We need a battery-powered tracked stair climber that takes a person up and down stairs seated in their own manual wheelchair, with one attendant. The buyers are regional patient-transport services, who buy by tender. Plan for 200 a year. It's a mid-priced product: the tenders weigh price against quality, so cost matters, but the cheapest offer doesn't win by itself. They also want repairs possible in their own workshops for ten years.

Payload is 120 kg. Stairs go up to 35 degrees with steps up to 175 mm high, and can be as narrow as 900 mm between the walls. I want at least 12 steps a minute fully loaded, and six floors up and down on one charge, say 18 steps a floor. Keep to 24 V and a 200 W drive so it fits their chargers. The attendant has to be able to turn it round on a landing with the passenger aboard. If they let go or the power fails, it must stay where it is, and there must be a way to get the passenger down to a landing. Expect wet shoes, grit and the odd covered outside stair.

It has to take ordinary chairs without altering them: rear wheels of 560 to 610 mm, 540 to 660 mm apart between centres, and backrest tubes of 22 to 25 mm, 400 to 550 mm apart. Between jobs it travels on a van floor, in a space 1,200 mm long and 400 mm high, and two people lift it in, so no more than 65 kg. Small parts can come off for the drive if that takes seconds.

The designer's answer:

**What the stair asks for**

A 175 mm step at 35° puts the step noses 175 / sin 35° = 305 mm apart. I want two noses under the tracks at all times, so the flat run must exceed 610 mm. I make it 712 mm between axles. Behind it the track rises at 43° to an idler 140 mm higher. With 56 mm from axle to lug tip, that idler's centre stands 196 mm above the floor, above the first step's edge.

The chair goes up backwards, with the attendant above it. I take the seated load's centre as 300 mm ahead of the tilt axis and 500 mm above it. With a fixed backward lean that is safe on the level, 28.5°, the load's weight line on a 35° stair meets the track only 154 mm from the low axle. That is well short of the next nose at 305 mm, and the machine would tip downstairs. So the mast and the wheel cradles must tilt together under power. At 40° of recline the line moves to 275 mm, and the machine's own 55 kg, lying low, should bring the combined line to about 325 mm. The load's centre need then come forward only 24 mm to use up the margin. So the carrier reclines to 45°, which moves the load's line to 332 mm and the combined line to about 364 mm. That is still an estimate, but the load's centre can now come forward 72 mm before the line reaches the nose. The rear hood is sunk in the middle to clear the latch handle at that recline. The controls climb no further while the mast leans back less than 10° from plumb, and so refuse stairs of over 35°. On the level that recline would put the load's centre 107 mm behind the bend in the track, so a test must show that the support wheels hold the base up at a landing until the chair has come forward.

On the level the danger is the other way. At 28.5° the load's centre is still 59 mm ahead of the bend in the track. An inclination switch wired into the actuator relays stops any further lean, without relying on the processor.

**Getting 120 kg up on 200 W**

Load and machine are 175 kg. On 35° the weight component is 985 N, and the belt teeth sliding on their strips at a friction of 0.2 add 281 N. On a drive wheel of 29 teeth at 10 mm pitch, radius 46 mm, that is 58 N m. The motor gives 0.64 N m at 3,000 rpm. Through a 180:1 worm and spur reducer at 55% efficiency it delivers 63 N m. From rest the efficiency falls to 40%, and the 30 A peak then gives 78 N m, still enough to start on the stair.

A planetary reducer would waste less, but it would leave the passenger hanging on the brake alone. The worm locks at rest and the spring brake backs it up.

One cross shaft drives both tracks. Two motors could steer, but they need a second reducer and driver, and a fully loaded track scrubs the floor as it turns. Instead, two arms with 75 mm wheels swing down and lift the rear, and the attendant swings the machine round on the track noses and these wheels.

The shaft is C45. Under a keyseat 16.5 mm remains, and the 107 N m peak gives 121 MPa there. If one track takes the whole 58 N m, the key presses on its aluminium wheel with 5.8 kN over 2.5 x 19 mm, or 122 MPa. At the peak that becomes 225 MPa, near the wheel's yield of about 275 MPa. Fatigue at the keyseats, with the belt's bending, is still to be worked out; the wheel may need a steel hub.

**Tilt and lift**

Picking the chair up on the level, the load stands 0.32 m ahead of the tilt axis: 1,177 N x 0.32 m = 377 N m. When the support wheels raise the rear, the base pitches forward by 10° and the distance can grow to 0.40 m, or 471 N m. With the moving structure I estimate 500 N m at worst. A 10 kN actuator on a 66 mm lever has at least 61 mm of leverage where it picks the chair up, so it gives 610 N m there. At 45° of recline 59 mm and 590 N m remain. For the support arms I assume the whole 175 kg on 195 mm arms, 335 N m. The second actuator gives 510 N m on its shortest leverage of 51 mm. Both have self-locking screws.

Both actuators bear on one aluminium cross beam, 25 x 70 mm. At 500 N m the tilt actuator pulls with 8.1 kN, which over the 242 mm span bends the beam to 77 MPa through a screw hole. Dowels carry these forces into the side plates, so the screws at the beam's ends only hold the joint shut.

**Frame and tracks**

Each track runs in a 35 mm bay between two 6 mm aluminium plates. At 200 machines a year, laser-cut plate with bored seats needs no casting tool, and one inner plate serves both sides. Rails sawn from flat bar carry polyethylene strips with 3 mm of wear below the screw heads. The belts are bought, steel-corded and endless, so they go on from the side before the outer plates close the bays.

The idler axle slides 11 mm in slots, and a screw at each end sets the tension from outside. A hold-down roller on the tilt shaft keeps the returning belt in the angle of the frame.

**Holding the chair**

The rear wheels roll over low ramps, 98.7 mm wide between their ears, into two trays. That covers the wheel spacings asked for with tyres up to 34 mm wide. The carrier is steel plate, sheet and tube, mostly S355, laser-cut, folded and welded. Two adjustable clamps on a sliding collar take the backrest tubes.

The mast is an aluminium extrusion, pinned between two cheek plates and held by a spring-loaded bar. A sensor watches that bar and feeds the contactor and main relay coils, so nothing moves unless the mast is latched. For the van the mast folds forward.

The mast cap, the liners and the latch handle are printed in PA12, which needs no tool. The controller housing and clamp pads are moulded, with draft and few slides; those moulds are a heavy cost at this volume. The hoods are vacuum-formed ABS.

**Wiring, assembly and service**

Battery, fuse, driver and control board sit on the mast. The harness runs down inside it, is gripped at a split frame, and leaves at the foot with a slack loop for the fold. Each cable down to the base has a plug at both ends.

Assembly starts with the right inner frame, then drive, cross beam with actuators and arms, and the left inner frame. Wheels, strips and belts follow, then the carrier on its shaft, outer plates, covers and hoods, and last the finished mast, the cradles, the joystick and the battery. Ten screws free the hoods for service.

**Check against the brief**

- 120 kg: met by calculation for tilt, 610 N m against 500, and arms, 510 against 335. Not shown for the track drive: 63 N m is only 8% above the 58 needed, on an assumed friction and efficiency. Torque and motor heat must be measured on a loaded climb; if they fall short, the speed leaves room for a higher reduction. The welded cradles are to be tested with ballast.
- 35° and 175 mm steps: to be tested. I estimate the limit at 356 mm between noses, half the flat run, against 305 mm here. Shallower stairs are worse: below about 29.4°, 175 mm steps lie further apart than that. The buyer must say how shallow such stairs get; if they go below that, the flat run must grow. The controls refuse anything steeper than 35°.
- 900 mm stairs: met. It is 737 mm over the cradle screws, and 795 mm over the clamp levers when fully drawn out.
- Speed: met by calculation, if the loaded climb confirms the torque. 290 mm x 16.7 rpm / 305 mm = 15.8 steps a minute.
- Six floors: to be tested. 216 steps at 10 A take 2.3 Ah, and the actuators perhaps 1.4 Ah more, from a 5 Ah pack.
- 24 V and 200 W: met, as 0.64 N m at 3,000 rpm is 201 W. Whether their chargers suit a lithium pack is a question to the buyer, still open.
- Turning on a landing: to be tested. It depends on the attendant's strength and the floor.
- Staying put: worm and brake hold it, to be proved under load.
- Getting down without power: not met with one attendant. A key in the worm lowers it 1.6 mm a turn, so ten steps take about 1,900 turns. The socket is at the low end, so a second person must stand below. I accept the many turns for a reducer that locks at rest, but not a person below a loaded machine: before release a flexible shaft from the motor's rear, through its brake and the cross beam, must bring the winding to the attendant at the upper end, and be tested under load together with the heat in the slipping brake. The model doesn't have this shaft yet. Still to be worked out are a brake that lets it through, its way round the tilt actuator, whose housing begins 3 mm beside the motor's axis behind the beam, and its outlet at the tail. Without power the chair stays reclined, so winding must end with the last step still under the flat run, or the machine falls back; helping the passenger off there is to be tried.
- Chairs: spacings met, with tyres up to 34 mm wide and backrest tubes from about 390 to 630 mm apart. The hooks are drawn for tubes of 22.2 to 25.4 mm, so one of exactly 22 mm is to be tried. Hand rims on the widest chairs may touch the cradles' outer sides, so they and wheels of 560 to 610 mm are to be tried. A backrest tube can touch the clamp arm's metal end, which may mark its paint.
- Van space: met with the joystick unclipped and unplugged and the clamp arms laid along the mast: about 1,035 mm long with the handle in and 345 mm high. The carrier must be tilted back about 2°, or the headrest meets the hood.
- 65 kg: met at a design mass of 55 kg, to be confirmed on the scales.
- Wet and grit: to be tested. The drive wheels have a groove that lets grit out, and the skid pan has a drain.
- Ten years of repairs: bearings, screws and plate parts are easy to replace. The lugged belt and the control board are special, so spares must be stocked.
- Price: not costed. Parts, labour and the moulds' share over 200 a year must be added up before release.

design.py (build123d, millimetres) builds the pieces and their assembly, and ends with product, the parts list, where each made piece names the folder of its shop programs. Its other words: bodies: what moves as one, the first standing still; joins: how the copies of a body hold; joints: a tree, each at 0 in the pose drawn; stops: copies that meet at the end of a range; loops: pins that close a linkage; couples: gears, screws, belts and cables; rolls: how it runs on the floor; springs: their two ends; cables: drawn only; order: each copy with the way it comes from, and how far; show: about six seconds of the product at work; along: threaded on before the wire is fixed; carries: the load of its use; yearly: how many are made in a year; spec: the ratings, loads, sizes and flows of such a product; drives: what moves each axis; tools: tool points with their payload; unit: two parts of one bought reducer or screw. Part 1 of 4:

FILE: design.py
import functools
import math
from collections import namedtuple

from build123d import *


# Base sizes: x across (+x is the attendant's left), y from the front axle along the flat run, z up from that axle.
# Mast sizes: x across, y to the rear, z up the mast, from the tilt axis.
SIDES = (1, -1)
PITCH = 10  # the support wheels raise the base by this angle
TILT, TILT_LEAST, TILT_MOST = 28.5, -2.5, 45  # at the least, the toes of the cradles lie on the floor
LEAN_MOST = 28.5
BEND, IDLER, PIVOT, ARM_PIVOT = (712, 0), (860, 140), (678, 74), (502, -10)
RISE = math.degrees(math.atan2(IDLER[1] - BEND[1], IDLER[0] - BEND[0]))
RAMP_LENGTH = math.dist(BEND, IDLER)
LEAD_IN, DRAFT, CORE_DRAFT = 0.5, 1, 0.6
PRESS, BUSH_PRESS, BEARING_PRESS, PLASTIC_PRESS, GLUE_GAP = 0.03, 0.04, 0.012, 0.08, 0.2  # a bearing's seat in metal is N7

# Tracks: T10 teeth inside (DIN 7721), lugs outside
TOOTH_PITCH, DRIVE_TEETH, BELT_TEETH, LUGS = 10, 29, 212, 76
PITCH_R = TOOTH_PITCH * DRIVE_TEETH / (2 * math.pi)
WHEEL_R, BELT_BACK_R, LUG_R = 45.2, 50, 56
TOOTH_HEIGHT, TOOTH_ROOT, TOOTH_TIP = 2.5, 5.3, 3.5
GAP_WIDTH, GAP_DEPTH, GAP_FLANK, GAP_TIP_R, GAP_ROOT_R = 6.57, 3.4, 25, 0.8, 1.5  # the wheel's gap to DIN 7721 T10
LUG_FOOT, LUG_TIP, BELT_WIDTH = 18, 10, 30
TIP_R = WHEEL_R - TOOTH_HEIGHT
ROLLER_R, ROLLER_WIDTH = 25, 34.4  # the hold-down roller bends the cords back on 70; a T10 asks for 62

# Side plates and what joins them
PLATE, PLATE_R, PLATE_TOP = 6, 47, 63
INNER_X, BAY = 121, 35
BAY_X = INNER_X + PLATE
OUTER_X = BAY_X + BAY
SIDE_X = OUTER_X + PLATE
TRACK_X = BAY_X + BAY / 2
INNER_CREST = (300, 54)
CROSS_BAR_D, CROSS_BARS = 16, [(130, -8), (785, 69)]
BEAM_Y, BEAM_Z, BEAM_THICK, BEAM_HIGH, BEAM_SCREWS = 220, -18, 25, 70, (8, 24)
BEAM_DOWELS, BEAM_DOWEL = (-8, 40), (10, 24)  # they take the actuators' thrust, up to 5.3 kN each
BEAM_DOWEL_BORE = BEAM_DOWEL[0] + 0.04  # they are tight in the beam and slip into the plates
SENSOR_CABLE_HOLE, SENSOR_CONDUIT = (472, 20), (15, 12.5)  # the sensor's plug passes through
RAIL_HIGH, RAIL_BACK, STRIP, STRIP_WEAR, STRIP_NOSE, STRIP_WEDGE = 15, 14, 8, 3, 1.2, 30
RAIL_Z = -TIP_R + 0.1 + STRIP
# Each strip starts so far from a wheel's axle; its screws are placed from its nose
FLOOR_RAIL = dict(start=21, length=670, side=(54, 179, 304, 429, 529, 619), under=(41, 164, 335, 506, 629))
RAMP_RAIL = dict(start=21, length=153, side=(50, 103), under=(39, 114))

# Drive
SHAFT_D, SHAFT_END_D, SHAFT_MIDDLE_D, SHAFT_X, CLIP_PLAY = 20, 15, 24, 174, 0.2
END_LIP, END_LIP_D = 1, 25  # by this lip the end bearing holds the outer plate on
END_BEARING_X = OUTER_X + END_LIP
BEARING_X, HOUSING_X, HOUSING_D, SPIGOT_D, HOUSING_BOLT_R = 113, 107, 66, 47, 28.5
WHEEL_X, WHEEL_WIDTH, WHEEL_RECESS, WHEEL_GROOVE = 128, 30, (18, 35, 18), 4
WHEEL_END = WHEEL_X + WHEEL_WIDTH
GEAR_X, GEAR_WIDTH, LAY_Y, WORM_Z, WORM_RATIO, SPUR_RATIO = -78, 58, 42, 30, 60, 3
WIND_Y, WIND_D, WIND_KEY = -29, 10, 5  # the worm's free end, behind the nose cover
MOTOR_Y, MOTOR_LENGTH, MOTOR_D, MOTOR_HOLE_PITCH, MOTOR_PILOT, BRAKE_LENGTH = 74, 96, 60, 49.5, 50, 32
KEY, KEY_LENGTH, KEY_SEAT = 6, 25, 3.5  # DIN 6885 A
KEYS_X = (TRACK_X - 3, -TRACK_X + 3, GEAR_X)

# Idlers and tensioners
AXLE_D, IDLER_WIDTH, IDLER_FLANGE, IDLER_FLANGE_R, AXLE_RING = 12, 34, 1.5, 46.5, 2
AXLE_MIDDLE_D, AXLE_SHOULDER_X = 20, INNER_X - 0.3
TENSION_SPAN, TENSION_BACK, TENSION_ON = 52, 8, 3
BLOCK_WIDTH, BLOCK_THICK, BLOCK_END, BLOCK_SLOT_DEPTH, BLOCK_SCREW_Z, BLOCK_SUNK = 24, 16, 70, 13.5, 7.5, 1.5

# Hoods and covers
HOOD_WALL, HOOD_TOP, HOOD_VALLEY, HOOD_HEM, HOOD_X, HOOD_DRAFT, HOOD_EDGE_R = 3, 72, 66, 45, 172, 1.05, 8
HOOD_NOSE, HOOD_END, HOOD_NOSE_Y, HOOD_EAR, HOOD_OPENING = -45, 712, 5, 32, 612
HOOD_NOTCH, NOTCH_X = (645, 93, 20), 118.5
VALLEY_X, SHOULDER_X, HUMP_R, HUMP_FOOT = 104, 114, 48, 590
TAIL_START, TAIL_PANEL, TAIL_NOTCH, TAIL_NOTCH_X, TAIL_HEM = 78, 95, 160, 68, 31
TAIL_VALLEY = 48  # clears the latch handle of the reclined mast
HOOD_SLEEVE, HOOD_SLEEVE_LENGTH = 8, 4.3  # takes the clamping force of a screw off the plastic
FRONT_HOOD_SCREWS = [(0, 54), (358, 54), (625, 54)]
REAR_HOOD_SCREWS = [(100, 54), (209, 54)]  # along the ramp
NAMEPLATE, NAMEPLATE_Y = (204, 58, 2), 419
NAMEPLATE_SCREWS = [(x, y) for x in (-96, 0, 96) for y in (-23, 23)]
COVER, COVER_X = 2, 120.5
NOSE_LINE = [(-33, 37), (-44, 29), (-44, -3)]
PAN_LINE = [(-42, 3), (-42, -24), (-18, -42), (440, -42)]  # it runs on under the drive
TAIL_LINE = [(848, 180), (886, 174), (904, 128), (790, 20)]
COVER_BLOCK, COVER_BLOCK_HOLES = (12, 10, 22), 4
COVER_SCREW_X = INNER_X - COVER_BLOCK[0] / 2

# Support arms
ARM_LENGTH, ARM_X, ARM_WIDTH, ARM_PLATE, ARM_WEB = 195, 79, 35, 4, 3
ARM_LOWEST, ARM_STOWED = -6, 42
ARM_SHAFT_D, JOURNAL_D, BUSH_D, BUSH_FLANGE = 30, 20, 25, 3
CASTOR_D, CASTOR_WIDTH = 75, 24
ARM_BACK = [(0, 20), (92, 36), (162, 26)]
CRANK, CRANK_R, LEVER, LINK_PLATE, FORK = 56, 23, 66, 6, 34
CRANK_ANGLE, LEVER_ANGLE = 76, -75  # each has its best leverage in the middle of its travel
SENSOR_MOUNT, SENSOR_SCREWS, SENSOR_PIN_THREAD, SENSOR_FLATS = (28, 44, 8), 15, 9, (5, 9)

# Linear actuators
ANCHOR_Y, TILT_X, LIFT_X, PIN_D = 275, -12, 48, 12
TILT_ANCHOR, LIFT_ANCHOR = (ANCHOR_Y, 38), (ANCHOR_Y, 27)
ANCHORS = [(TILT_X, TILT_ANCHOR), (LIFT_X, LIFT_ANCHOR)]
THRUST, ROD_SPEED, ROD_START, ACTUATOR_SOCKET = 10000, 2.3, 106, (44, 148)
CLEVIS_WIDTH, CLEVIS_HIGH, CLEVIS_BASE, CLEVIS_SCREWS = 46, 28, 16, 9
PIN_PLAY, PIN_GROOVE, PIN_END = 0.8, (9, 1.15), 4.2  # the play leaves a clip room beside a welded, coated fork

# Carrier and cradles
PIVOT_SHAFT_D, PIVOT_END_D = 19.9, 16
TUBE_D, TUBE_WALL, PIVOT_TUBE_X, CRADLE_TUBE_X, CRADLE_TUBE = 32, 3, 117.6, 188, (-38, 60)
CHEEK_X, CHEEK, CHEEK_R, CHEEK_BACK, TUBE_NOTCH = 55.5, 6, 56, 27, 195
FOLD_Z, LATCH_Z, LATCH_D, LATCH_LIFT = 102, 151, 10, 13
FOLD_BORE, LATCH_SLOT = PIN_D + 0.03, LATCH_D + 0.1  # together they leave the mast a third of a degree of play
FLANGE, FLANGE_R, FLANGE_CENTRE, HOLE_PITCH = 8, 35, (-38, 35), 25
HANGER_X, HANGER, HANGER_TOP, SHELF_Z = CRADLE_TUBE_X + FLANGE, 4, 80, -24
TRAY, WALL_X, CRADLE_X, TRAY_Z, TOE_Y, TRAY_END, LIP_Z = 4, 232, 363.5, -116, -322, -40, -90
HEEL_FOOT, HEEL_ANGLE, HEEL_LENGTH, HEEL_DEPTH = (50, -57), 66.5, 125, 51
TOE_HOLES, TOE_HOLE_Z, HEEL_HOLES, HEEL_HOLE_Z = (-304, -289, -274, -259), -103, (54, 69, 84), 55
BRACE_Y, BRACE_LENGTH, BRACE_WIDTH, BRACE_LEAN, BRACE = -190, 150, 76, 22, 2
SHELF = dict(x=TILT_X + FORK / 2 + LINK_PLATE, width=66, y=-36, depth=46, z=-26, thick=3)

# Mast
MAST_WIDE, MAST_DEEP, MAST_R, MAST_ROOM, MAST_FOOT, MAST_TOP = 110, 46, 8, (98, 35), 80, 797
GROOVE_X, GROOVE_WIDE, GROOVE_DEEP = 39, 7, 2.5
FACE_Y = MAST_DEEP / 2
FOOT_NOTCH, FOOT_HOLE_Z, LATCH_WINDOW = (56, 12), 133, (19, 139, 192)
HARNESS_WINDOW, DOCK_HOLE, DOCK_CONDUIT = (-30, 26, 205, 227), (27, 393), 12
GRIP_FRAME, GRIP_STUD_X, EDGE_GUARD = (62, 28, 8), 37, (46, 10, 1.5)  # the harness's cord grip, and the guard where it leaves the mast
LATCH_SENSOR_Z, LATCH_FLAG_Y, LATCH_SENSOR_GAP = 179, -7, 1
SPRING_Y, SPRING_D, SPRING_WIRE, SPRING_COILS, SPRING_FREE, SPRING_ROD = 19, 8, 1, 18, 50, 22  # 18 N seated, 37 lifted
BOX_WIDE, BOX_FRONT, BOX_FOOT, BOX_SEAM, BOX_TOP, BOX_WALL, BOX_BEVEL, BOX_KNEE = 160, -77, 165, 382, 543, 3, 7, 200
BOX_LAP, BOX_DRAIN = 4.5, (10, 2)
BOX_PITS = [(s * 62, BOX_TOP - 8) for s in SIDES]
BACK_PLATE = 3
BOX_Y = -FACE_Y - BACK_PLATE
BOX_SCREW_X, LOWER_SCREWS_Z, UPPER_SCREWS_Z = 73, (180, 368), (392, 536)
BOSS_D = 9
PLATE_SCREWS = [(s * 24, z) for s in SIDES for z in (190, 532)]
BOARD, BOARD_Z, BOARD_HOLE_IN, STANDOFF = (130, 110, 1.6), 470, 5, 10
DRIVER, DRIVER_Z = (76, 120, 32), 312
CONTACTOR_AT, FUSE_AT, UNIT_EAR, UNIT_PITCH = (58, 222), (58, 318), 3.5, 42
SWITCH_AT = (-67, 300)
LEAD_AT = (14, -46)
BATTERY, BATTERY_Z, DOCK = (88, 66, 146), 316, 10
DOCK_SCREWS, DOCK_FLOOR = (365, 430), 4

# Handle, headrest and pod
STEM, STEM_WALL, STEM_FOOT, HANDLE_TRAVEL, HANDLE_STEP = (90, 25), 2.5, 468, 225, 45
CAP_GUIDE, CAP_LEG, LINER_WINDOW = 18, 24, (72, 34)
CAP_FLANGE, CAP_DEPTH, PLUG_HIGH, PLUG_FLOOR, PLUNGER_Z, PLUNGER_PULL = 4, 77, 30, 3, 770, 6
BAR_Z, BAR_D, BAR_X, GRIP_X, GRIP_D, DECK, NECK = 877, 30, 234, 126, 36, (236, 35, 8), (96, 30, 4)
REST_Z, REST_HIGH, REST_CORE, REST_SHELL, REST_GAP, REST_SCREWS = 826, 50, (104, 36), 3, 4, 20
REST_BRACKET, REST_EAR_R, REST_TONGUE_R = 30, 9.5, 8
POD_X, POD_LEAN, STICK, POD_SCREWS = -94, 13, (55, 72), [(-10, 70), (10, 70)]
STOP_AT = (-37, 30, 68)  # on the pod's right side, by the attendant's right hand

# Collar and backrest clamps
COLLAR_Z, COLLAR, COLLAR_WALL, COLLAR_HIGH, LINER_FLANGE, LINER_DEPTH = 670, (120, 60), 3, 48, 3, 15
CLAMP_Y, CLAMP_TUBE_X, CLAMP_BORE, NUT_X, NUT_LENGTH, NUT_D = 46, 163, 28, 145, 26, 38
WIDTH_D, WIDTH_FOOT, WIDTH_RING, SLEEVE_LENGTH, SLEEVE_FLANGE = 25, 18, 10, 22, 2
COLLET_D, COLLET_BORE, COLLET_LENGTH, COLLET_TAPER, COLLET_SLIT = 28, 24.8, 5, 10, 2
CLAMP_X, CLAMP, CLAMP_DEEP, CLAMP_WALL, CLAMP_START, CLAMP_END = 228, 25, 30, 2, 16, 128
KNUCKLE_R, KNUCKLE_SOCKET, KNUCKLE_PLUG, KNUCKLE_SCREW = 16, 12, 14, 23
DOWEL_R, DOWEL_IN, KNOB_BUSH = 8.5, 6, (12, 14)
SLIDER, SLIDER_DEEP, SLIDER_START, SLIDER_END, HOOK_TRAVEL, LEVER_AT = 19, 25, 92, 190, 61, 102
HOOK_HIGH, HOOK_BACK, HOOK_REACH, HOOK_SCREWS = 22, 10, 44, 6
PAD_START, PAD_END, PAD_THICK, PAD_HOLLOW = 34, 124, 22, 5
PAD_WALL, PAD_SCREWS = 4, (56, 100)
HANG = TILT - PITCH

# Standard parts: coarse pitches, clearance holes, screw heads (diameter, height, key) and bearings (bore, ring, outside, width)
THREAD_PITCH = {3: 0.5, 4: 0.7, 5: 0.8, 6: 1, 8: 1.25, 12: 1.75}
CLEARANCE = {3: 3.4, 4: 4.5, 5: 5.5, 6: 6.6, 8: 9}
BUTTON_HEAD = {3: (5.7, 1.65, 2), 4: (7.6, 2.2, 2.5), 5: (9.5, 2.75, 3), 6: (10.5, 3.3, 4), 8: (14, 4.4, 5)}
CAP_HEAD = {4: (7, 4, 3), 5: (8.5, 5, 4), 6: (10, 6, 5), 8: (13, 8, 6)}
SUNK_HEAD = {3: (6.72, 1.86, 2), 4: (8.96, 2.48, 2.5), 5: (11.2, 3.1, 3), 6: (13.44, 3.72, 4)}
BEARINGS = {6001: (12, 17.1, 28, 8), 6004: (20, 27, 42, 12), 6902: (15, 19.2, 28, 7)}

X, Y, Z = Vector(1, 0, 0), Vector(0, 1, 0), Vector(0, 0, 1)


def polar(r, angle, centre=(0, 0)):
    return (centre[0] + r * math.cos(math.radians(angle)), centre[1] + r * math.sin(math.radians(angle)))


def turned_by(point, angle, centre=(0, 0)):
    """The point of a frame that is turned by angle and has its origin at centre."""
    return polar(point[1], angle + 90, polar(point[0], angle, centre))


def heading(a, b):
    return math.degrees(math.atan2(b[1] - a[1], b[0] - a[0]))


def on_ramp(point):
    return turned_by(point, RISE, BEND)


ARM_ANGLE = math.degrees(math.asin((CASTOR_D / 2 - LUG_R - turned_by(ARM_PIVOT, PITCH)[1]) / ARM_LENGTH)) - PITCH
CRANK_PIN = polar(CRANK, CRANK_ANGLE, ARM_PIVOT)
LEVER_EYE = polar(LEVER, LEVER_ANGLE)
LEVER_PIN = turned_by(LEVER_EYE, -TILT, PIVOT)
TENSION_SCREW = on_ramp((RAMP_LENGTH - TENSION_SPAN, 0))
HOUSING_SCREWS = [polar(HOUSING_BOLT_R, 90 * k) for k in range(4)]
GEAR_SCREWS = [polar(HOUSING_BOLT_R, 45 + 90 * k) for k in range(4)]
# The board's sockets: where the cable meets each, from the board's middle
SOCKETS = dict(angle=(-49, -50), tilt=(-31, -50), brake=(-15, -50), arms=(4, -50), incline=(25, -50), driver=(44, -50),
               supply=(56, -12), coil=(56, -36), switch=(-56, -32), latch=(-56, -16), joystick=(14, 48))
SUPPLY_PITCH = 7.49
MOTOR_SCREWS = [(s * MOTOR_HOLE_PITCH / 2, t * MOTOR_HOLE_PITCH / 2) for s in SIDES for t in SIDES]
CRADLE_SCREWS = [polar(HOLE_PITCH, a, FLANGE_CENTRE) for a in (0, 90, 180)]
BOARD_HOLES = [(s * (BOARD[0] / 2 - BOARD_HOLE_IN), t * (BOARD[1] / 2 - BOARD_HOLE_IN)) for s in SIDES for t in SIDES] + [(-14, -33), (-14, 50)]
DRIVER_SCREWS = [(s * 28, DRIVER_Z + t * (DRIVER[1] / 2 - 5)) for s in SIDES for t in SIDES]
WINDOW_Z = sum(HARNESS_WINDOW[2:]) / 2
WINDOW_X = sum(HARNESS_WINDOW[:2]) / 2
UNIT_SCREWS = [(x, z + t * UNIT_PITCH / 2) for x, z in (CONTACTOR_AT, FUSE_AT) for t in SIDES] + [(WINDOW_X + s * GRIP_STUD_X, WINDOW_Z) for s in SIDES]
# The covers' screws: which cover, which of its faces, and how far along that face
COVER_SCREWS = [(NOSE_LINE, 1, 17), (PAN_LINE, 2, 72), (PAN_LINE, 2, 420), (TAIL_LINE, 0, 26), (TAIL_LINE, 2, 32), (TAIL_LINE, 2, 137)]


def cover_seat(line, face, along):
    """Where a cover's screw passes the middle of the sheet, the angle of that face, and the angle that points inward."""
    angle = heading(line[face], line[face + 1])
    return polar(along, angle, line[face]), angle, angle + (-90 if line is TAIL_LINE else 90)


def cover_block_screw(seat):
    point, angle, inward = cover_seat(*seat)
    return polar(2 * COVER_BLOCK_HOLES, angle + 180, polar(COVER / 2 + COVER_BLOCK[1] / 2, inward, point))


# ---------------------------------------------------------------- sketches and features

Bore = namedtuple("Bore", "at along d depth kind sink pitch", defaults=("plain", 0, 0))


def clear(at, along, m, depth):
    return Bore(at, along, CLEARANCE[m], depth)


def tapped(at, along, m, depth, blind=False, pitch=0):
    return Bore(at, along, m, depth, "blind tapped" if blind else "tapped", 0, pitch or THREAD_PITCH[m])


def reamed(at, along, d, depth, blind=False):
    return Bore(at, along, d, depth, "blind reamed" if blind else "reamed", d + 2 * LEAD_IN)


def bored(at, along, d, depth, blind=False):
    return Bore(at, along, d, depth, "blind bored" if blind else "bored")


def lead_in(hole, far=False):
    """The chamfer at a bore's mouth, or at its far end."""
    along = Vector(hole.along)
    return Bore(tuple(Vector(hole.at) + along * hole.depth * far), -along if far else along, hole.d, LEAD_IN, "lead-in", hole.d + 2 * LEAD_IN)


def lead_ins(holes):
    """At both mouths of each bored hole, or at the one that a blind one has."""
    return [lead_in(hole, far) for hole in holes if "bored" in hole.kind for far in (False, True) if not far or hole.kind == "bored"]


def tap_drill(hole):
    return round(hole.d - hole.pitch + 0.01, 1)


def cut_holes(holes):
    """Cuts the holes out of the part that is being built; a blind thread has three pitches of drilled hole under it, a blind reamed hole the drill's point."""
    tools = []
    for hole in holes:
        plane = Plane(Vector(hole.at), z_dir=hole.along)
        tool = Solid.make_cylinder(hole.d / 2, hole.depth, plane)
        if hole.kind == "blind tapped":
            tool = tool.fuse(Solid.make_cylinder(tap_drill(hole) / 2, hole.depth + 3 * hole.pitch, plane))
        if hole.kind == "blind reamed":
            drill = hole.d - 0.3
            tool = tool.fuse(Solid.make_cylinder(drill / 2, hole.depth + 0.5, plane), Solid.make_cone(drill / 2, 0, 0.3 * drill, plane.offset(hole.depth + 0.5)))
        if hole.sink:
            cone = Solid.make_cone(hole.sink / 2, hole.d / 2, (hole.sink - hole.d) / 2, plane)
            tool = cone if hole.kind == "lead-in" else tool.fuse(cone)
        tools.append(tool)
    add(tools, mode=Mode.SUBTRACT)


def outline(points):
    """A face through corners (x, y) or (x, y, radius)."""
    corners = []
    for before, here, after in zip([points[-1], *points], points, [*points[1:], points[0]]):
        p = Vector(*here[:2])
        if len(here) == 2 or not here[2]:
            corners.append((p,))
            continue
        a, b = (Vector(*before[:2]) - p).normalized(), (Vector(*after[:2]) - p).normalized()
        half = math.acos(a.dot(b)) / 2
        reach = here[2] / math.tan(half)
        corners.append((p + a * reach, p + (a + b).normalized() * (here[2] / math.sin(half) - here[2]), p + b * reach))
    edges = []
    for corner, following in zip(corners, [*corners[1:], corners[0]]):
        if len(corner) == 3:
            edges.append(Edge.make_three_point_arc(*corner))
        if (following[0] - corner[-1]).length > 1e-6:
            edges.append(Edge.make_line(corner[-1], following[0]))
    return upward(Face(Wire(edges)))


def upward(face):
    return face if face.normal_at().Z > 0 else -face


def wraps(circles):
    """A band that runs anticlockwise round circles (centre, radius; negative if it passes inside): the angles of its outward normal where it meets and leaves each."""
    normals = [heading(a, b) - 90 + math.degrees(math.asin((ra - rb) / math.dist(a, b))) for (a, ra), (b, rb) in zip(circles, [*circles[1:], circles[0]])]
    return [(on, on + ((off - on) % 360 if r > 0 else -((on - off) % 360))) for (_, r), on, off in zip(circles, [normals[-1], *normals], normals)]


def band(circles):
    """The face inside such a band."""
    arcs = [[polar(r, a, c) for a in (on, (on + off) / 2, off)] for (c, r), (on, off) in zip(circles, wraps(circles))]
    edges = []
    for arc, following in zip(arcs, [*arcs[1:], arcs[0]]):
        edges += [Edge.make_three_point_arc(*arc), Edge.make_line(arc[2], following[0])]
    return upward(Face(Wire(edges)))


def folded(line, thickness, radius):
    """The section of a bent sheet, from the middle line of its flats and its inside radius."""
    angles = [heading(a, b) for a, b in zip(line, line[1:])]
    sides = []
    for side in SIDES:
        points = []
        for point, a, b in zip(line, [angles[0], *angles], [*angles, angles[-1]]):
            turn = (b - a + 180) % 360 - 180
            corner = polar(side * thickness / 2 / math.cos(math.radians(turn / 2)), a + turn / 2 + 90, point)
            points.append((*corner, (radius if turn * side > 0 else radius + thickness) if turn else 0))
        sides.append(points)
    return outline(sides[0] + sides[1][::-1])


def lathed(profile, edge=LEAD_IN):
    """The half section of a turned piece from (diameter, z) corners, anticlockwise; its outside corners are chamfered, by the third number where one is given."""
    points = [Vector(p[0] / 2, p[1]) for p in profile]
    corners = []
    for given, before, p, after in zip(profile, [points[-1], *points], points, [*points[1:], points[0]]):
        a, b = before - p, after - p
        size = given[2] if len(given) > 2 else min(edge, 0.4 * a.length, 0.4 * b.length)
        if p.X and size and b.cross(a).Z > 0 and abs(a.normalized().dot(b.normalized())) < 0.1:
            corners += [p + a.normalized() * size, p + b.normalized() * size]
        else:
            corners.append(p)
    return Plane.XZ * outline([(p.X, p.Y) for p in corners])


def across(face, x0, x1, mode=Mode.ADD):
    """Extrudes a side outline (y, z) from x0 to x1."""
    return extrude(Plane.YZ.offset(x0) * face, x1 - x0, dir=X, mode=mode)


def lengthwise(face, y0, y1, mode=Mode.ADD):
    """Extrudes a front outline (x, z) from y0 to y1."""
    return extrude(Plane.XZ.offset(-y0) * face, y1 - y0, dir=Y, mode=mode)


def upwards(face, z0, z1, mode=Mode.ADD):
    """Extrudes a plan outline (x, y), or a list of them, from z0 to z1."""
    return extrude([Pos(0, 0, z0) * f for f in (face if isinstance(face, list) else [face])], z1 - z0, dir=Z, mode=mode)


def drafted(face, amount, angle, mode=Mode.ADD):
    """Extrudes a face along its normal, smaller toward the far end by the draft angle."""
    return extrude(face, amount, taper=angle, mode=mode)


def creases(solid):
    """The edges at which two faces meet at more than 20 degrees."""
    normals = {}
    for face in solid.faces():
        for edge in face.edges():
            normals.setdefault(edge, []).append(face.normal_at(edge @ 0.5))
    return [edge for edge, pair in normals.items() if pair[0].get_angle(pair[-1]) > 20]


def disc(d, centre=(0, 0)):
    return Pos(*centre) * Face(Wire.make_circle(d / 2))


def panel(x0, x1, y0, y1, r=0):
    return outline([(x0, y0, r), (x1, y0, r), (x1, y1, r), (x0, y1, r)])


def centred(wide, deep, r=0):
    return panel(-wide / 2, wide / 2, -deep / 2, deep / 2, r)


def slot(a, b, wide):
    return band([(a, wide / 2), (b, wide / 2)])


def hexagon(flats):
    return outline([polar(flats / math.sqrt(3), 60 * k) for k in range(6)])


def tube(outside, bore, length, edge=LEAD_IN):
    with BuildPart() as part:
        revolve(lathed([(bore, 0), (outside, 0), (outside, length), (bore, length)], edge), Axis.Z)
    return part.part


def keyed_socket(seat, wide, high):
    """A plug's shroud on the part that is being built; one corner of its pocket is filled, so that the plug goes in one way only."""
    x, y = wide / 2 - 1, high / 2 - 1
    extrude(seat * centred(wide, high, 1), 8)
    extrude(seat * outline([(-x, -y), (x, -y), (x, y - 2), (x - 2, y), (-x, y)]), 8, mode=Mode.SUBTRACT)


def other_hand(piece):
    with BuildPart() as part:
        add(piece)
        mirror(about=Plane.YZ, mode=Mode.REPLACE)
    return part.part


# ---------------------------------------------------------------- frame

def idler_slot():
    return slot(on_ramp((RAMP_LENGTH - TENSION_BACK, 0)), on_ramp((RAMP_LENGTH + TENSION_ON, 0)), AXLE_D + 0.3)


def rail_screws():
    z = RAIL_Z + RAIL_HIGH / 2
    return [(FLOOR_RAIL["start"] + y, z) for y in FLOOR_RAIL["side"]] + [on_ramp((RAMP_RAIL["start"] + y, z)) for y in RAMP_RAIL["side"]]


def beam_screws():
    return [(BEAM_Y + BEAM_THICK / 2, z) for z in BEAM_SCREWS]


def beam_dowels():
    return [(BEAM_Y + BEAM_THICK / 2, z) for z in BEAM_DOWELS]


def inner_plate_holes():
    top = lambda p: (PLATE, *p)
    return [
        bored(top((0, 0)), -X, SPIGOT_D, PLATE), bored(top(ARM_PIVOT), -X, BUSH_D - BUSH_PRESS, PLATE),
        bored(top(PIVOT), -X, SHAFT_D, PLATE), bored(top(BEND), -X, AXLE_D, PLATE), *[bored(top(p), -X, BEAM_DOWEL_BORE, PLATE) for p in beam_dowels()],
        *[clear(top(p), -X, 5, PLATE) for p in HOUSING_SCREWS + GEAR_SCREWS],
        *[clear(top(p), -X, 6, PLATE) for p in rail_screws()],
        *[clear(top(p), -X, 8, PLATE) for p in beam_screws() + CROSS_BARS],
        *[tapped(top(cover_block_screw(seat)), -X, 4, PLATE) for seat in COVER_SCREWS], Bore(top(SENSOR_CABLE_HOLE), -X, SENSOR_CONDUIT[0] + 2 * GLUE_GAP, PLATE),
    ]


def make_inner_plate():
    with BuildPart() as part:
        across(band([((0, 0), PLATE_R), (BEND, PLATE_R), (IDLER, PLATE_R), ((730, 110), -14), (PIVOT, 28), ((630, 82), -20), (INNER_CREST, 8), ((60, 40), 16)]), 0, PLATE)
        across(idler_slot(), 0, PLATE, Mode.SUBTRACT)
        cut_holes(inner_plate_holes())
        cut_holes(lead_ins(inner_plate_holes()))
    return part.part


def outer_plate_holes(side):
    """The plate lies from x = 0 outward."""
    face, inward = lambda p: (side * PLATE, *p), -X * side
    return [
        Bore(face((0, 0)), inward, END_LIP_D, PLATE), bored(face(PIVOT), inward, PIVOT_END_D, PLATE),
        Bore(face(BEND), inward, AXLE_D + 0.2, PLATE), tapped(face(TENSION_SCREW), inward, 6, PLATE),
        *[tapped(face(p), inward, 6, PLATE) for p in FRONT_HOOD_SCREWS + [on_ramp(p) for p in REAR_HOOD_SCREWS]],
        *([Bore(face(ARM_PIVOT), inward, 10, PLATE), Bore(face(SENSOR_CABLE_HOLE), inward, SENSOR_CONDUIT[0] + 2 * GLUE_GAP, PLATE), *[tapped(face((ARM_PIVOT[0], ARM_PIVOT[1] + t * SENSOR_SCREWS)), inward, 4, PLATE) for t in SIDES]] if side < 0 else []),
    ]


def end_bearing_seat(side):
    return bored((side * PLATE, 0, 0), -X * side, BEARINGS[6902][2] - BEARING_PRESS, PLATE - END_LIP, blind=True)


def outer_plate(side):
    ear = PLATE_TOP - 12  # the top edge rises behind the hoods' hems to take their screws
    with BuildPart() as part:
        across(band([((0, 0), PLATE_R), (BEND, PLATE_R), (IDLER, PLATE_R), (on_ramp((REAR_HOOD_SCREWS[1][0], ear)), 12), (on_ramp((68, PLATE_TOP + 10)), -10),
                     (PIVOT, 21), ((640, PLATE_TOP + 12), -12), ((0, ear), 12)]), *sorted((0, side * PLATE)))
        across(idler_slot(), -PLATE, PLATE, Mode.SUBTRACT)
        holes = [*outer_plate_holes(side), end_bearing_seat(side)]
        cut_holes(holes)
        cut_holes(lead_ins(holes))
    return part.part


def make_left_outer_plate():
    return outer_plate(1)


def make_right_outer_plate():
    return outer_plate(-1)


def cross_beam_holes():
    return [
        *[tapped((s * INNER_X, *p), -X * s, 8, 18, blind=True) for s in SIDES for p in beam_screws()],
        *[reamed((s * INNER_X, *p), -X * s, BEAM_DOWEL[0], BEAM_DOWEL[1] - PLATE + 2, blind=True) for s in SIDES for p in beam_dowels()],
        *[clear((x + s * CLEVIS_SCREWS, BEAM_Y, z), Y, 8, BEAM_THICK) for x, (_, z) in ANCHORS for s in SIDES],
    ]


def make_cross_beam():  # takes the thrust of both actuators
    with BuildPart() as part:
        across(panel(BEAM_Y, BEAM_Y + BEAM_THICK, BEAM_Z, BEAM_Z + BEAM_HIGH), -INNER_X, INNER_X)
        cut_holes(cross_beam_holes())
    return part.part


def end_threads(length, m, depth):
    return [tapped((0, 0, length), -Z, m, depth, blind=True), tapped((0, 0, 0), Z, m, depth, blind=True)]


def cross_bar_holes():
    return end_threads(2 * INNER_X, 8, 18)


def make_cross_bar():
    with BuildPart() as part:
        add(tube(CROSS_BAR_D, 0, 2 * INNER_X))
        cut_holes(cross_bar_holes())
    return part.part


def rail_holes(rail):
    return [*[tapped((s * BAY / 2, y, RAIL_HIGH / 2), -X * s, 6, 12, blind=True) for s in SIDES for y in rail["side"]],
            *[tapped((0, y, 0), Z, 4, RAIL_HIGH) for y in rail["under"]]]


def guide_rail(rail):  # tapped from both sides, so that it serves either track; its ends are mitred to pass under the wheels
    near, far = RAIL_BACK, rail["length"] - RAIL_BACK
    with BuildPart() as part:
        across(outline([(near, 0), (far, 0), (far - RAIL_HIGH, RAIL_HIGH), (near + RAIL_HIGH, RAIL_HIGH)]), -BAY / 2, BAY / 2)
        cut_holes(rail_holes(rail))
    return part.part


def strip_holes(rail):
    return [Bore((0, y, 0), Z, CLEARANCE[4], STRIP, sink=SUNK_HEAD[4][0] + 2 * STRIP_WEAR) for y in rail["under"]]


def wedge_run(z):
    """How far behind a strip's nose its wedge is so high."""
    return (z - STRIP_NOSE) / math.tan(math.radians(STRIP_WEDGE))


def slide_strip(rail):  # of UHMW grade; the belt's fabric-faced teeth slide on it, its wedges back the belt right up to the wheels, and its screws lie below what it may wear
    end = [(wedge_run(STRIP), STRIP), (0, STRIP_NOSE), (STRIP_NOSE, 0)]
    with BuildPart() as part:
        across(outline([*end, *[(rail["length"] - y, z) for y, z in end[::-1]]]), -BELT_WIDTH / 2, BELT_WIDTH / 2)
        cut_holes(strip_holes(rail))
    return part.part


def make_floor_rail():
    return guide_rail(FLOOR_RAIL)


def make_ramp_rail():
    return guide_rail(RAMP_RAIL)


def make_floor_strip():
    return slide_strip(FLOOR_RAIL)


def make_ramp_strip():
    return slide_strip(RAMP_RAIL)


# ---------------------------------------------------------------- track drive

def bearing_housing_holes():
    thick = INNER_X - HOUSING_X
    return [*[tapped((*p, 0), Z, 5, thick) for p in HOUSING_SCREWS], *[clear((*p, 0), Z, 5, thick) for p in GEAR_SCREWS]]


def bearing_housing_blank():
    seat, width = BEARINGS[6004][2] - BEARING_PRESS, BEARINGS[6004][3]
    flange, floor, end = INNER_X - HOUSING_X, BEARING_X + width - HOUSING_X, BAY_X - HOUSING_X
    with BuildPart() as part:
        revolve(lathed([(seat, 0), (HOUSING_D, 0), (HOUSING_D, flange), (SPIGOT_D - 0.05, flange), (SPIGOT_D - 0.05, end), (36, end), (36, floor), (seat, floor)]), Axis.Z)
    return part.part


def make_bearing_housing():  # seat for a 6004 bearing
    with BuildPart() as part:
        add(bearing_housing_blank())
        cut_holes(bearing_housing_holes())
    return part.part


def drive_shaft_grooves():
    """DIN 471 15: z of the lower wall, width, diameter."""
    wide = 1.1
    return [(s * (END_BEARING_X + BEARINGS[6902][3] + CLIP_PLAY + wide / 2) - wide / 2, wide, 14.3) for s in SIDES]


def groove_rings(grooves):
    for z, wide, d in grooves:
        revolve(Plane.XZ * panel(d / 2, d / 2 + 10, z, z + wide), Axis.Z, mode=Mode.SUBTRACT)


def key_seats():
    return [slot((0, x - (KEY_LENGTH - KEY) / 2), (0, x + (KEY_LENGTH - KEY) / 2), KEY) for x in KEYS_X]


def drive_shaft_blank():
    end = [(SHAFT_D, WHEEL_END - 0.5), (SHAFT_END_D, WHEEL_END - 0.5), (SHAFT_END_D, SHAFT_X), (0, SHAFT_X)]
    shoulder = GEAR_X + GEAR_WIDTH / 2 + 2
    with BuildPart() as part:
        revolve(lathed([*[(d, -z) for d, z in end[::-1]], (SHAFT_D, shoulder), (SHAFT_MIDDLE_D, shoulder), (SHAFT_MIDDLE_D, BEARING_X), (SHAFT_D, BEARING_X), *end]), Axis.Z)
    return part.part


def make_drive_shaft():
    with BuildPart() as part:
        add(drive_shaft_blank())
        groove_rings(drive_shaft_grooves())
        for seat in key_seats():
            lengthwise(seat, SHAFT_D / 2 - KEY_SEAT, SHAFT_D, Mode.SUBTRACT)
    return part.part


def make_shaft_ring():
    return tube(26, SHAFT_D + 0.2, WHEEL_X - BEARING_X - BEARINGS[6004][3], 0)


def make_wheel_ring():  # between the drive wheel and the inner ring of the end bearing
    bore, thick, flange = SHAFT_END_D + 0.2, END_BEARING_X - WHEEL_END, OUTER_X - WHEEL_END - 1
    with BuildPart() as part:
        revolve(lathed([(bore, 0), (26, 0), (26, flange), (18.5, flange), (18.5, thick), (bore, thick)], 0.3), Axis.Z)
    return part.part


def drive_wheel_blank():
    return tube(2 * WHEEL_R, SHAFT_D + 0.02, WHEEL_WIDTH)


KEYWAY_TO = SHAFT_D / 2 + 2.8
ROOT_R = WHEEL_R - GAP_DEPTH
GAP_CORNER = (math.sqrt(WHEEL_R ** 2 - GAP_WIDTH ** 2 / 4), GAP_WIDTH / 2)  # where a flank meets the rim


def dirt_groove():
    return ((WHEEL_WIDTH - WHEEL_GROOVE) / 2, WHEEL_GROOVE, 2 * ROOT_R - 1)


def drive_wheel_section():
    flank = lambda x: GAP_CORNER[1] + (x - GAP_CORNER[0]) * math.tan(math.radians(GAP_FLANK))
    out = WHEEL_R + 1
    gap = outline([(ROOT_R, -flank(ROOT_R), GAP_ROOT_R), (out, -flank(out)), (out, flank(out)), (ROOT_R, flank(ROOT_R), GAP_ROOT_R)])
    with BuildSketch() as sketch:
        Circle(WHEEL_R)
        with PolarLocations(0, DRIVE_TEETH):
            add(gap, mode=Mode.SUBTRACT)
        fillet([v for v in sketch.vertices() if Vector(v).length > WHEEL_R - 0.01], GAP_TIP_R)
    return sketch.sketch.face()


def make_drive_wheel():  # for a T10 belt; grit leaves the gaps by the groove in their middle, and the keyway points at a gap, so that both belts' lugs line up
    inside, outside, depth = WHEEL_RECESS
    with BuildPart() as part:
        add(drive_wheel_blank())
        upwards(drive_wheel_section(), 0, WHEEL_WIDTH, Mode.INTERSECT)
        groove_rings([dirt_groove()])
        revolve(Plane.XZ * panel(inside, outside, 0, depth), Axis.Z, mode=Mode.SUBTRACT)
        upwards(panel(0, KEYWAY_TO, -KEY / 2, KEY / 2), 0, 2 * WHEEL_WIDTH, Mode.SUBTRACT)
    return part.part


def idler_groove():
    return (IDLER_FLANGE, IDLER_WIDTH - 2 * IDLER_FLANGE, 2 * TIP_R)


def idler_wheel_blank():  # seats for two 6001 bearings
    seat, depth = BEARINGS[6001][2] - PLASTIC_PRESS, BEARINGS[6001][3] + AXLE_RING - (BAY - IDLER_WIDTH) / 2
    with BuildPart() as part:
        revolve(lathed([(seat, 0), (2 * IDLER_FLANGE_R, 0), (2 * IDLER_FLANGE_R, IDLER_WIDTH), (seat, IDLER_WIDTH), (seat, IDLER_WIDTH - depth), (24, IDLER_WIDTH - depth), (24, depth), (seat, depth)]), Axis.Z)
    return part.part


def make_idler_wheel():
    with BuildPart() as part:
        add(idler_wheel_blank())
        groove_rings([idler_groove()])
    return part.part


def make_bearing_spacer():
    return tube(16, AXLE_D + 0.2, BAY - 2 * AXLE_RING - 2 * BEARINGS[6001][3], 0.3)


def make_axle_ring():
    return tube(16, AXLE_D + 0.2, AXLE_RING, 0)


BEND_THREAD = (2 * PLATE + BAY - 2, 2 * PLATE + BAY + 12)


def make_bend_axle():  # pressed into the inner plate; its thin head lets the stowed arm pass
    seat, (start, end) = PLATE, BEND_THREAD
    with BuildPart() as part:
        revolve(lathed([(0, -2), (20, -2), (20, 0), (AXLE_D + PRESS, 0), (AXLE_D + PRESS, seat, 0), (AXLE_D, seat + 1), (AXLE_D, end, 1.2), (0, end)]), Axis.Z)
    return part.part


IDLER_AXLE_X = SIDE_X + BLOCK_SLOT_DEPTH - 0.5


def idler_axle_holes():
    return [tapped((0, AXLE_D / 2, s * (SIDE_X + BLOCK_SCREW_Z)), -Y, 6, AXLE_D) for s in SIDES]


def idler_axle_blank():
    end = [(AXLE_MIDDLE_D, AXLE_SHOULDER_X), (AXLE_D, AXLE_SHOULDER_X), (AXLE_D, IDLER_AXLE_X), (0, IDLER_AXLE_X)]
    with BuildPart() as part:
        revolve(lathed([*[(d, -z) for d, z in end[::-1]], *end]), Axis.Z)
    return part.part


def make_idler_axle():  # its shoulders lie between the inner plates; 630 N on each idler tilts the rim by 0.17
    with BuildPart() as part:
        add(idler_axle_blank())
        cut_holes(idler_axle_holes())
    return part.part


def tensioner_outline():
    r = BLOCK_WIDTH / 2
    return slot((0, 0), (0, BLOCK_END + 1.5 - r), BLOCK_WIDTH).intersect(panel(-r, r, -r, BLOCK_END)).faces()[0]


def tensioner_slot():
    return slot((0, TENSION_SPAN - TENSION_BACK), (0, TENSION_SPAN + TENSION_ON), AXLE_D + 0.4)


def tensioner_holes():
    return [Bore((0, 0, BLOCK_THICK), -Z, CLEARANCE[6], BLOCK_THICK, sink=SUNK_HEAD[6][0] + 2 * BLOCK_SUNK), clear((0, BLOCK_END, BLOCK_SCREW_Z), -Y, 6, BLOCK_END - TENSION_SPAN)]


def make_tensioner():  # the screw in its end draws the idler axle up the slot, and ties the outer plate to that axle
    with BuildPart() as part:
        upwards(tensioner_outline(), 0, BLOCK_THICK)
        upwards(tensioner_slot(), 0, BLOCK_SLOT_DEPTH, Mode.SUBTRACT)
        cut_holes(tensioner_holes())
    return part.part


def make_hold_down_roller():
    return tube(2 * ROLLER_R, SHAFT_D + 0.2, ROLLER_WIDTH, 1)


def make_pivot_shaft():  # its shoulders lie between the outer plates
    shoulder, d = OUTER_X - 0.2, PIVOT_END_D - 0.04
    end = [(PIVOT_SHAFT_D, shoulder), (d, shoulder), (d, SIDE_X), (0, SIDE_X)]
    with BuildPart() as part:
        revolve(lathed([*[(d, -z) for d, z in end[::-1]], *end]), Axis.Z)
    return part.part


def belt_circles(r):
    """The belt's line that has radius r on the drive wheel."""
    return [((0, 0), r), (BEND, r), (IDLER, r), (PIVOT, r - LUG_R - ROLLER_R)]


def belt_runs():
    """The arcs and straights of the pitch line: the length of each, and its point and outward angle so far along it."""
    circles, runs = belt_circles(PITCH_R), []
    for (centre, r), (on, off), (following, radius) in zip(circles, wraps(circles), [*circles[1:], circles[0]]):
        leave = polar(r, off, centre)
        runs.append((math.radians(off - on) * r, lambda s, c=centre, r=r, on=on: (polar(r, on + math.degrees(s / r), c), on + math.degrees(s / r))))
        runs.append((math.dist(leave, polar(radius, off, following)), lambda s, p=leave, off=off: (polar(s, off + 90, p), off)))
    return runs


def make_track():
    runs = belt_runs()
    length, first = sum(run for run, _ in runs), runs[0][0] - math.radians(PITCH) * PITCH_R

    def station(s, r, aside=0):
        s = (first + s) % length
        for run, place in runs:
            if s <= run:
                point, angle = place(s)
                return turned_by((r - PITCH_R, aside), angle, point)
            s -= run

    lugs, teeth, half = [], [], TOOTH_ROOT / 2
    for s in (k * length / LUGS for k in range(LUGS)):
        lugs += [station(s - LUG_FOOT / 2, BELT_BACK_R), (*station(s, LUG_R, -LUG_TIP / 2), 4), (*station(s, LUG_R, LUG_TIP / 2), 4), station(s + LUG_FOOT / 2, BELT_BACK_R)]
    for s in (k * length / BELT_TEETH for k in range(BELT_TEETH)):
        teeth += [station(s - half, WHEEL_R + 0.1), station(s, TIP_R, -TOOTH_TIP / 2), station(s, TIP_R, TOOTH_TIP / 2), station(s + half, WHEEL_R + 0.1)]
    with BuildPart() as part:
        across(Face(outline(lugs).outer_wire(), [outline(teeth).outer_wire()]), -BELT_WIDTH / 2, BELT_WIDTH / 2)
    return part.part


SPUR_X, PINION_D = (10, 25), 2 * LAY_Y / (1 + SPUR_RATIO)
WORM_Y, WORM_HUB = (19, 62), 11  # the worm runs between two thrust faces of its case

def make_gear_case():  # a worm stage and a spur stage; origin on the drive shaft
    half, lay = GEAR_WIDTH / 2, (LAY_Y, 0)
    with BuildPart() as part:
        across(band([((0, 0), 38), (lay, 29)]), -half, half)
        lengthwise(disc(34, (0, WORM_Z)), 10, MOTOR_Y)
        lengthwise(disc(20, (0, WORM_Z)), WIND_Y + 1, 10)
        lengthwise(Pos(0, WORM_Z) * centred(MOTOR_D, MOTOR_D, 4), MOTOR_Y - 8, MOTOR_Y)
        across(band([((0, 0), 34), (lay, 13)]), SPUR_X[0] - 1, SPUR_X[1] + 1, Mode.SUBTRACT)
        across(disc(49, lay), -9, SPUR_X[0], Mode.SUBTRACT)
        cut_holes([Bore((-half, 0, 0), X, 30.4, GEAR_WIDTH), Bore((-20, *lay), X, 12.1, half + 19), Bore((0, MOTOR_Y, WORM_Z), -Y, MOTOR_PILOT + 0.1, 3),
                   Bore((0, WORM_Y[0], WORM_Z), Y, 15, WORM_Y[1] - WORM_Y[0]), Bore((0, WORM_Y[0], WORM_Z), -Y, WIND_D + 0.2, 60), Bore((0, WORM_Y[1], WORM_Z), Y, WORM_HUB + 0.2, 20),
                   *[Bore((-half, *p), X, 5, 14) for p in GEAR_SCREWS], *[Bore((x, MOTOR_Y, WORM_Z + z), -Y, 4, 8) for x, z in MOTOR_SCREWS]])
    return part.part


def make_output_gear():  # with its hollow shaft
    inner, outer = GEAR_WIDTH / 2 + 2, -BEARING_X - GEAR_X
    with BuildPart() as part:
        across(disc(SPUR_RATIO * PINION_D - 0.2), *SPUR_X)
        across(disc(30), -GEAR_WIDTH / 2, inner)
        across(disc(26), outer, 0)
        across(disc(SHAFT_D), outer, inner, Mode.SUBTRACT)
        across(Rot(0, 0, 270 - PITCH) * panel(0, KEYWAY_TO, -KEY / 2, KEY / 2), -GEAR_WIDTH / 2, inner, Mode.SUBTRACT)
    return part.part


def make_worm_wheel():  # on one shaft with the pinion
    with BuildPart() as part:
        across(disc(12), -19.8, GEAR_WIDTH / 2 - 1.2)
        across(disc(46), -8, 8)
        across(disc(PINION_D - 0.2), *SPUR_X)
    return part.part


# Without power: the nose cover comes off by its two screws, and a hexagon key in the worm's free end winds the machine down the flight.
# A key of 100 slips the brake with 15 N, and each turn lowers the load by 1.6 along the stairs; the worm holds whenever the hand rests.
def make_worm():  # its bore takes the motor's flatted shaft
    free_end = WIND_Y - MOTOR_Y
    with BuildPart() as part:
        upwards(disc(13), WORM_Y[0] + 0.1 - MOTOR_Y, WORM_Y[1] - 0.1 - MOTOR_Y)
        upwards(disc(WORM_HUB), WORM_Y[1] - 1 - MOTOR_Y, -4)
        upwards(disc(WIND_D), free_end, -4)
        upwards(motor_shaft_end(), -21, -4, Mode.SUBTRACT)
        upwards(hexagon(WIND_KEY), free_end, free_end + 8, Mode.SUBTRACT)
    return part.part


def motor_shaft_end():
    return disc(8).intersect(panel(-4, 3.5, -4, 4)).faces()[0]


MOTOR_SOCKET, BRAKE_SOCKET = 37, (0, 32, 14)


def make_motor_stator():  # brushless, 60 frame, with Hall sensors and a thermistor; along z from its flange
    with BuildPart() as part:
        upwards(centred(MOTOR_D, MOTOR_D, 4), 0, 5)
        upwards(disc(MOTOR_PILOT), -2.5, 0)
        upwards(disc(MOTOR_D - 3), 5, MOTOR_LENGTH)
        upwards(panel(20, 45, -10, 10, 2), MOTOR_LENGTH - 30, MOTOR_LENGTH - 6)
        keyed_socket(Plane.XY.offset(MOTOR_LENGTH - 6) * Pos(MOTOR_SOCKET, 0), 14, 18)
        cut_holes([Bore((0, 0, -2.5), Z, 8.2, MOTOR_LENGTH + 2.5), Bore((0, 0, 14), Z, 29, MOTOR_LENGTH - 28), *[clear((*p, 0), Z, 4, 5) for p in MOTOR_SCREWS]])
    return part.part


def make_motor_rotor():  # magnets and brake disc on one shaft
    disc_z = MOTOR_LENGTH + 4
    with BuildPart() as part:
        revolve(lathed([(0, -3), (8, -3), (8, 16), (28, 16), (28, MOTOR_LENGTH - 16), (8, MOTOR_LENGTH - 16), (8, disc_z), (40, disc_z), (40, disc_z + 4), (0, disc_z + 4)], 0), Axis.Z)
        upwards(motor_shaft_end(), -20, -3)
    return part.part


def make_motor_brake():  # spring-applied, released by 24 V
    with BuildPart() as part:
        add(tube(54, 0, BRAKE_LENGTH, 1))
        upwards(panel(-6, 6, 24, BRAKE_SOCKET[1] + 5, 1), 4, BRAKE_SOCKET[2])
        keyed_socket(Plane(BRAKE_SOCKET), 10, 8)
        cut_holes([Bore((0, 0, 0), Z, 42, 8.3)])
    return part.part


# ---------------------------------------------------------------- hoods and covers

def hood_sides(less):
    """All between the drafted side walls."""
    lean = math.tan(math.radians(HOOD_DRAFT))
    low, high = (HOOD_X - less - lean * (z - HOOD_HEM) for z in (-20, 140))
    return outline([(-low, -20), (low, -20), (high, 140), (-high, 140)])


def hood_valley(less, valley):
    """The section of the sunken middle between the shoulders."""
    floor, shift = valley - less, less / 3
    half = [(VALLEY_X + shift, floor, 12 + less), (SHOULDER_X + 6 + shift, HOOD_TOP + 2 - less), (SHOULDER_X + 6 + shift, HOOD_TOP + 8)]
    return outline(half + [(-p[0], *p[1:]) for p in half[::-1]])


def hood_top(less, nose, far, valley):
    """A hood's solid form, smaller all round by less: straight from far to nose, and curled down there about the wheel."""
    way, top = math.copysign(1, nose - far), HOOD_TOP - less
    with BuildPart() as part:
        across(outline([(far, -10), (nose + way * top, -10), (nose + way * top, top, top), (far, top)]), -HOOD_X - 5, HOOD_X + 5)
        lengthwise(hood_sides(less), -200, 1000, Mode.INTERSECT)
        fillet([e for e in part.edges() if abs(e.center().X) > HOOD_X - 10 and e.center().Z > -9 and abs(e.center().Y - far) > 1], HOOD_EDGE_R - less)
        lengthwise(hood_valley(less, valley), *sorted((far, nose)), Mode.SUBTRACT)
        revolve(Plane.XZ.offset(-nose) * hood_valley(less, valley), Axis((0, nose, 0), X * -way), 88, mode=Mode.SUBTRACT)
    return part.part


def hood_hump(less):
    """Covers a hold-down roller."""
    r, foot = HUMP_R - less, (HUMP_FOOT, HOOD_TOP - 1.5 + 42)
    with BuildPart() as part:
        across(band([((HUMP_FOOT - 30, 30), 30 - less), ((HOOD_END + 15, 30), 30 - less), (PIVOT, r), (foot, -42 - less)]), SHOULDER_X - 10, HOOD_X + 5)
        inside = SHOULDER_X + less
        lengthwise(hood_sides(less + 0.05).intersect(outline([(inside - 3, -20), (200, -20), (200, 140), (inside + 1, 140)])).faces()[0], 0, 1000, Mode.INTERSECT)
        fillet([e for e in part.edges() if abs(e.tangent_at(0.5).X) < 0.5], HOOD_EDGE_R - less)
    return part.part


@functools.cache
def front_hood_form(less):
    hump = hood_hump(less)
    with BuildPart() as part:
        add(hood_top(less, HOOD_NOSE_Y, HOOD_END + 20, HOOD_VALLEY))
        add([hump, other_hand(hump)])
    return part.part


HOOD_EAR_LINE = [(-35, HOOD_EAR), (HOOD_NOSE - 10, HOOD_HEM + 3)]


def front_hood_hem():
    """What is trimmed off the side walls."""
    return panel(0, HOOD_END + 20, 0, HOOD_HEM).fuse(disc(2 * HOOD_HEM), outline([(HOOD_NOSE - 10, 0), (0, 0), *HOOD_EAR_LINE])).faces()


def front_hood_openings():
    """For the mast's foot, and the wider one for the pivot tube."""
    return panel(-SHOULDER_X + 5, SHOULDER_X - 5, HOOD_OPENING, HOOD_END + 20, 9), panel(-NOTCH_X, NOTCH_X, HOOD_NOTCH[0], HOOD_END + 50, HOOD_NOTCH[2])


def front_hood_holes():
    return [*[Bore((s * (HOOD_X + 1), *p), -X * s, HOOD_SLEEVE + 0.5, 6) for s in SIDES for p in FRONT_HOOD_SCREWS],
            *[clear((x, NAMEPLATE_Y + y, HOOD_VALLEY), -Z, 3, HOOD_WALL + 1) for x, y in NAMEPLATE_SCREWS]]


def make_front_hood():
    with BuildPart() as part:
        add(front_hood_form(0))
        add(front_hood_form(HOOD_WALL), mode=Mode.SUBTRACT)
        across(panel(HOOD_NOSE, HOOD_END, HOOD_EAR, 200), -200, 200, Mode.INTERSECT)
        for s in SIDES:
            for face in front_hood_hem():
                across(face, *sorted((s * (HOOD_X - 14), s * 200)), Mode.SUBTRACT)
        for opening in front_hood_openings():
            upwards(opening, 0, HOOD_NOTCH[1], Mode.SUBTRACT)
        cut_holes(front_hood_holes())
    return part.part


@functools.cache
def rear_hood_form(less):
    return hood_top(less, RAMP_LENGTH, TAIL_START - 20, TAIL_VALLEY)


def rear_hood_hem():
    return panel(TAIL_START - 20, RAMP_LENGTH, 0, HOOD_HEM).fuse(disc(2 * HOOD_HEM, (RAMP_LENGTH, 0))).faces()


def rear_hood_opening():
    half = [(SHOULDER_X, TAIL_START - 12, 5), (SHOULDER_X, TAIL_PANEL, 5), (TAIL_NOTCH_X, TAIL_PANEL, 5), (TAIL_NOTCH_X, TAIL_NOTCH, 5)]
    return outline(half + [(-x, y, r) for x, y, r in half[::-1]])


def rear_hood_holes():
    return [Bore((s * (HOOD_X + 1), *p), -X * s, HOOD_SLEEVE + 0.5, 6) for s in SIDES for p in REAR_HOOD_SCREWS]


def make_rear_hood():  # y along the ramp from the bend; its seam with the front hood lies behind the cradles
    with BuildPart() as part:
        add(rear_hood_form(0))
        add(rear_hood_form(HOOD_WALL), mode=Mode.SUBTRACT)
        across(panel(TAIL_START, RAMP_LENGTH + 100, TAIL_HEM, 200), -200, 200, Mode.INTERSECT)
        for s in SIDES:
            for face in rear_hood_hem():
                across(face, *sorted((s * (HOOD_X - 14), s * 200)), Mode.SUBTRACT)
        upwards(rear_hood_opening(), 0, 200, Mode.SUBTRACT)
        cut_holes(rear_hood_holes())
    return part.part


def make_nameplate():
    wide, deep, thick = NAMEPLATE
    with BuildPart() as part:
        upwards(centred(wide, deep, 3), 0, thick)
        cut_holes([clear((*p, thick), -Z, 3, thick) for p in NAMEPLATE_SCREWS])
    return part.part


def cover_holes(line):
    holes = []
    for point, _, inward in (cover_seat(*seat) for seat in COVER_SCREWS if seat[0] is line):
        holes += [clear((s * COVER_SCREW_X, *polar(-COVER, inward, point)), Vector(0, *polar(1, inward)), 4, 2 * COVER) for s in SIDES]
    return holes


def make_nose_cover():  # laps over the skid pan
    with BuildPart() as part:
        across(folded(NOSE_LINE, COVER, COVER), -COVER_X, COVER_X)
        cut_holes(cover_holes(NOSE_LINE))
    return part.part


def cover_face(line, face):
    """On a flat of a cover: x across, y along the flat from its start."""
    return Pos(0, *line[face]) * Rot(heading(line[face], line[face + 1]), 0, 0)


def make_skid_pan():
    with BuildPart() as part:
        across(folded(PAN_LINE, COVER, COVER), -COVER_X, COVER_X)
        cut_holes(cover_holes(PAN_LINE))
        extrude(cover_face(PAN_LINE, 1) * panel(-9, 45, 12, 18, 2), COVER, both=True, mode=Mode.SUBTRACT)  # drain
    return part.part


def make_tail_cover():
    with BuildPart() as part:
        across(folded(TAIL_LINE, COVER, COVER), -COVER_X, COVER_X)
        cut_holes(cover_holes(TAIL_LINE))
        extrude(cover_face(TAIL_LINE, 0) * slot((-40, 16), (-40, 28), 4), COVER, both=True, mode=Mode.SUBTRACT)  # vent
    return part.part


def cover_block_holes():
    wide, thick, _ = COVER_BLOCK
    return [tapped((0, thick / 2, 0), -Y, 4, thick), clear((wide / 2, 0, 2 * COVER_BLOCK_HOLES), -X, 4, wide)]


def make_cover_block():
    wide, thick, length = COVER_BLOCK
    with BuildPart() as part:
        upwards(centred(wide, thick), COVER_BLOCK_HOLES - length / 2, COVER_BLOCK_HOLES + length / 2)
        cut_holes(cover_block_holes())
    return part.part


# ---------------------------------------------------------------- support arms and actuators

ARM_SHAFT_X, ARM_SHAFT_END = INNER_X - BUSH_FLANGE - 0.3, BAY_X - 0.5


def arm_shaft_holes():
    return [tapped((0, 0, ARM_SHAFT_END), -Z, 6, 12, blind=True)]


def arm_shaft_blank():
    d = JOURNAL_D - 0.1  # room for the bush's closing and the weld's pull
    end = [(ARM_SHAFT_D, ARM_SHAFT_X), (d, ARM_SHAFT_X), (d, ARM_SHAFT_END), (0, ARM_SHAFT_END)]
    with BuildPart() as part:
        revolve(lathed([*[(d, -z) for d, z in end[::-1]], *end]), Axis.Z)
    return part.part


def make_arm_shaft():  # the tapped end takes the angle sensor's pin
    with BuildPart() as part:
        add(arm_shaft_blank())
        cut_holes(arm_shaft_holes())
    return part.part


def make_arm_plate():  # y along the arm from its shaft
    eye = (ARM_LENGTH, 0)
    with BuildPart() as part:
        across(outline([(0, -20), (78, 3, 120), (140, -9, 150), (ARM_LENGTH - 8, -20.5), eye, (ARM_LENGTH - 10, 19.5), (170, 15, 4), (ARM_BACK[2][0] + 5, ARM_BACK[2][1] - 0.7, 2), (*ARM_BACK[1], 7), ARM_BACK[0]]), 0, ARM_PLATE)
        across(disc(40), 0, ARM_PLATE)
        across(disc(44, eye), 0, ARM_PLATE)
        cut_holes([Bore((0, 0, 0), X, ARM_SHAFT_D + 0.2, ARM_PLATE), Bore((0, *eye), X, 8.4, ARM_PLATE)])
    return part.part
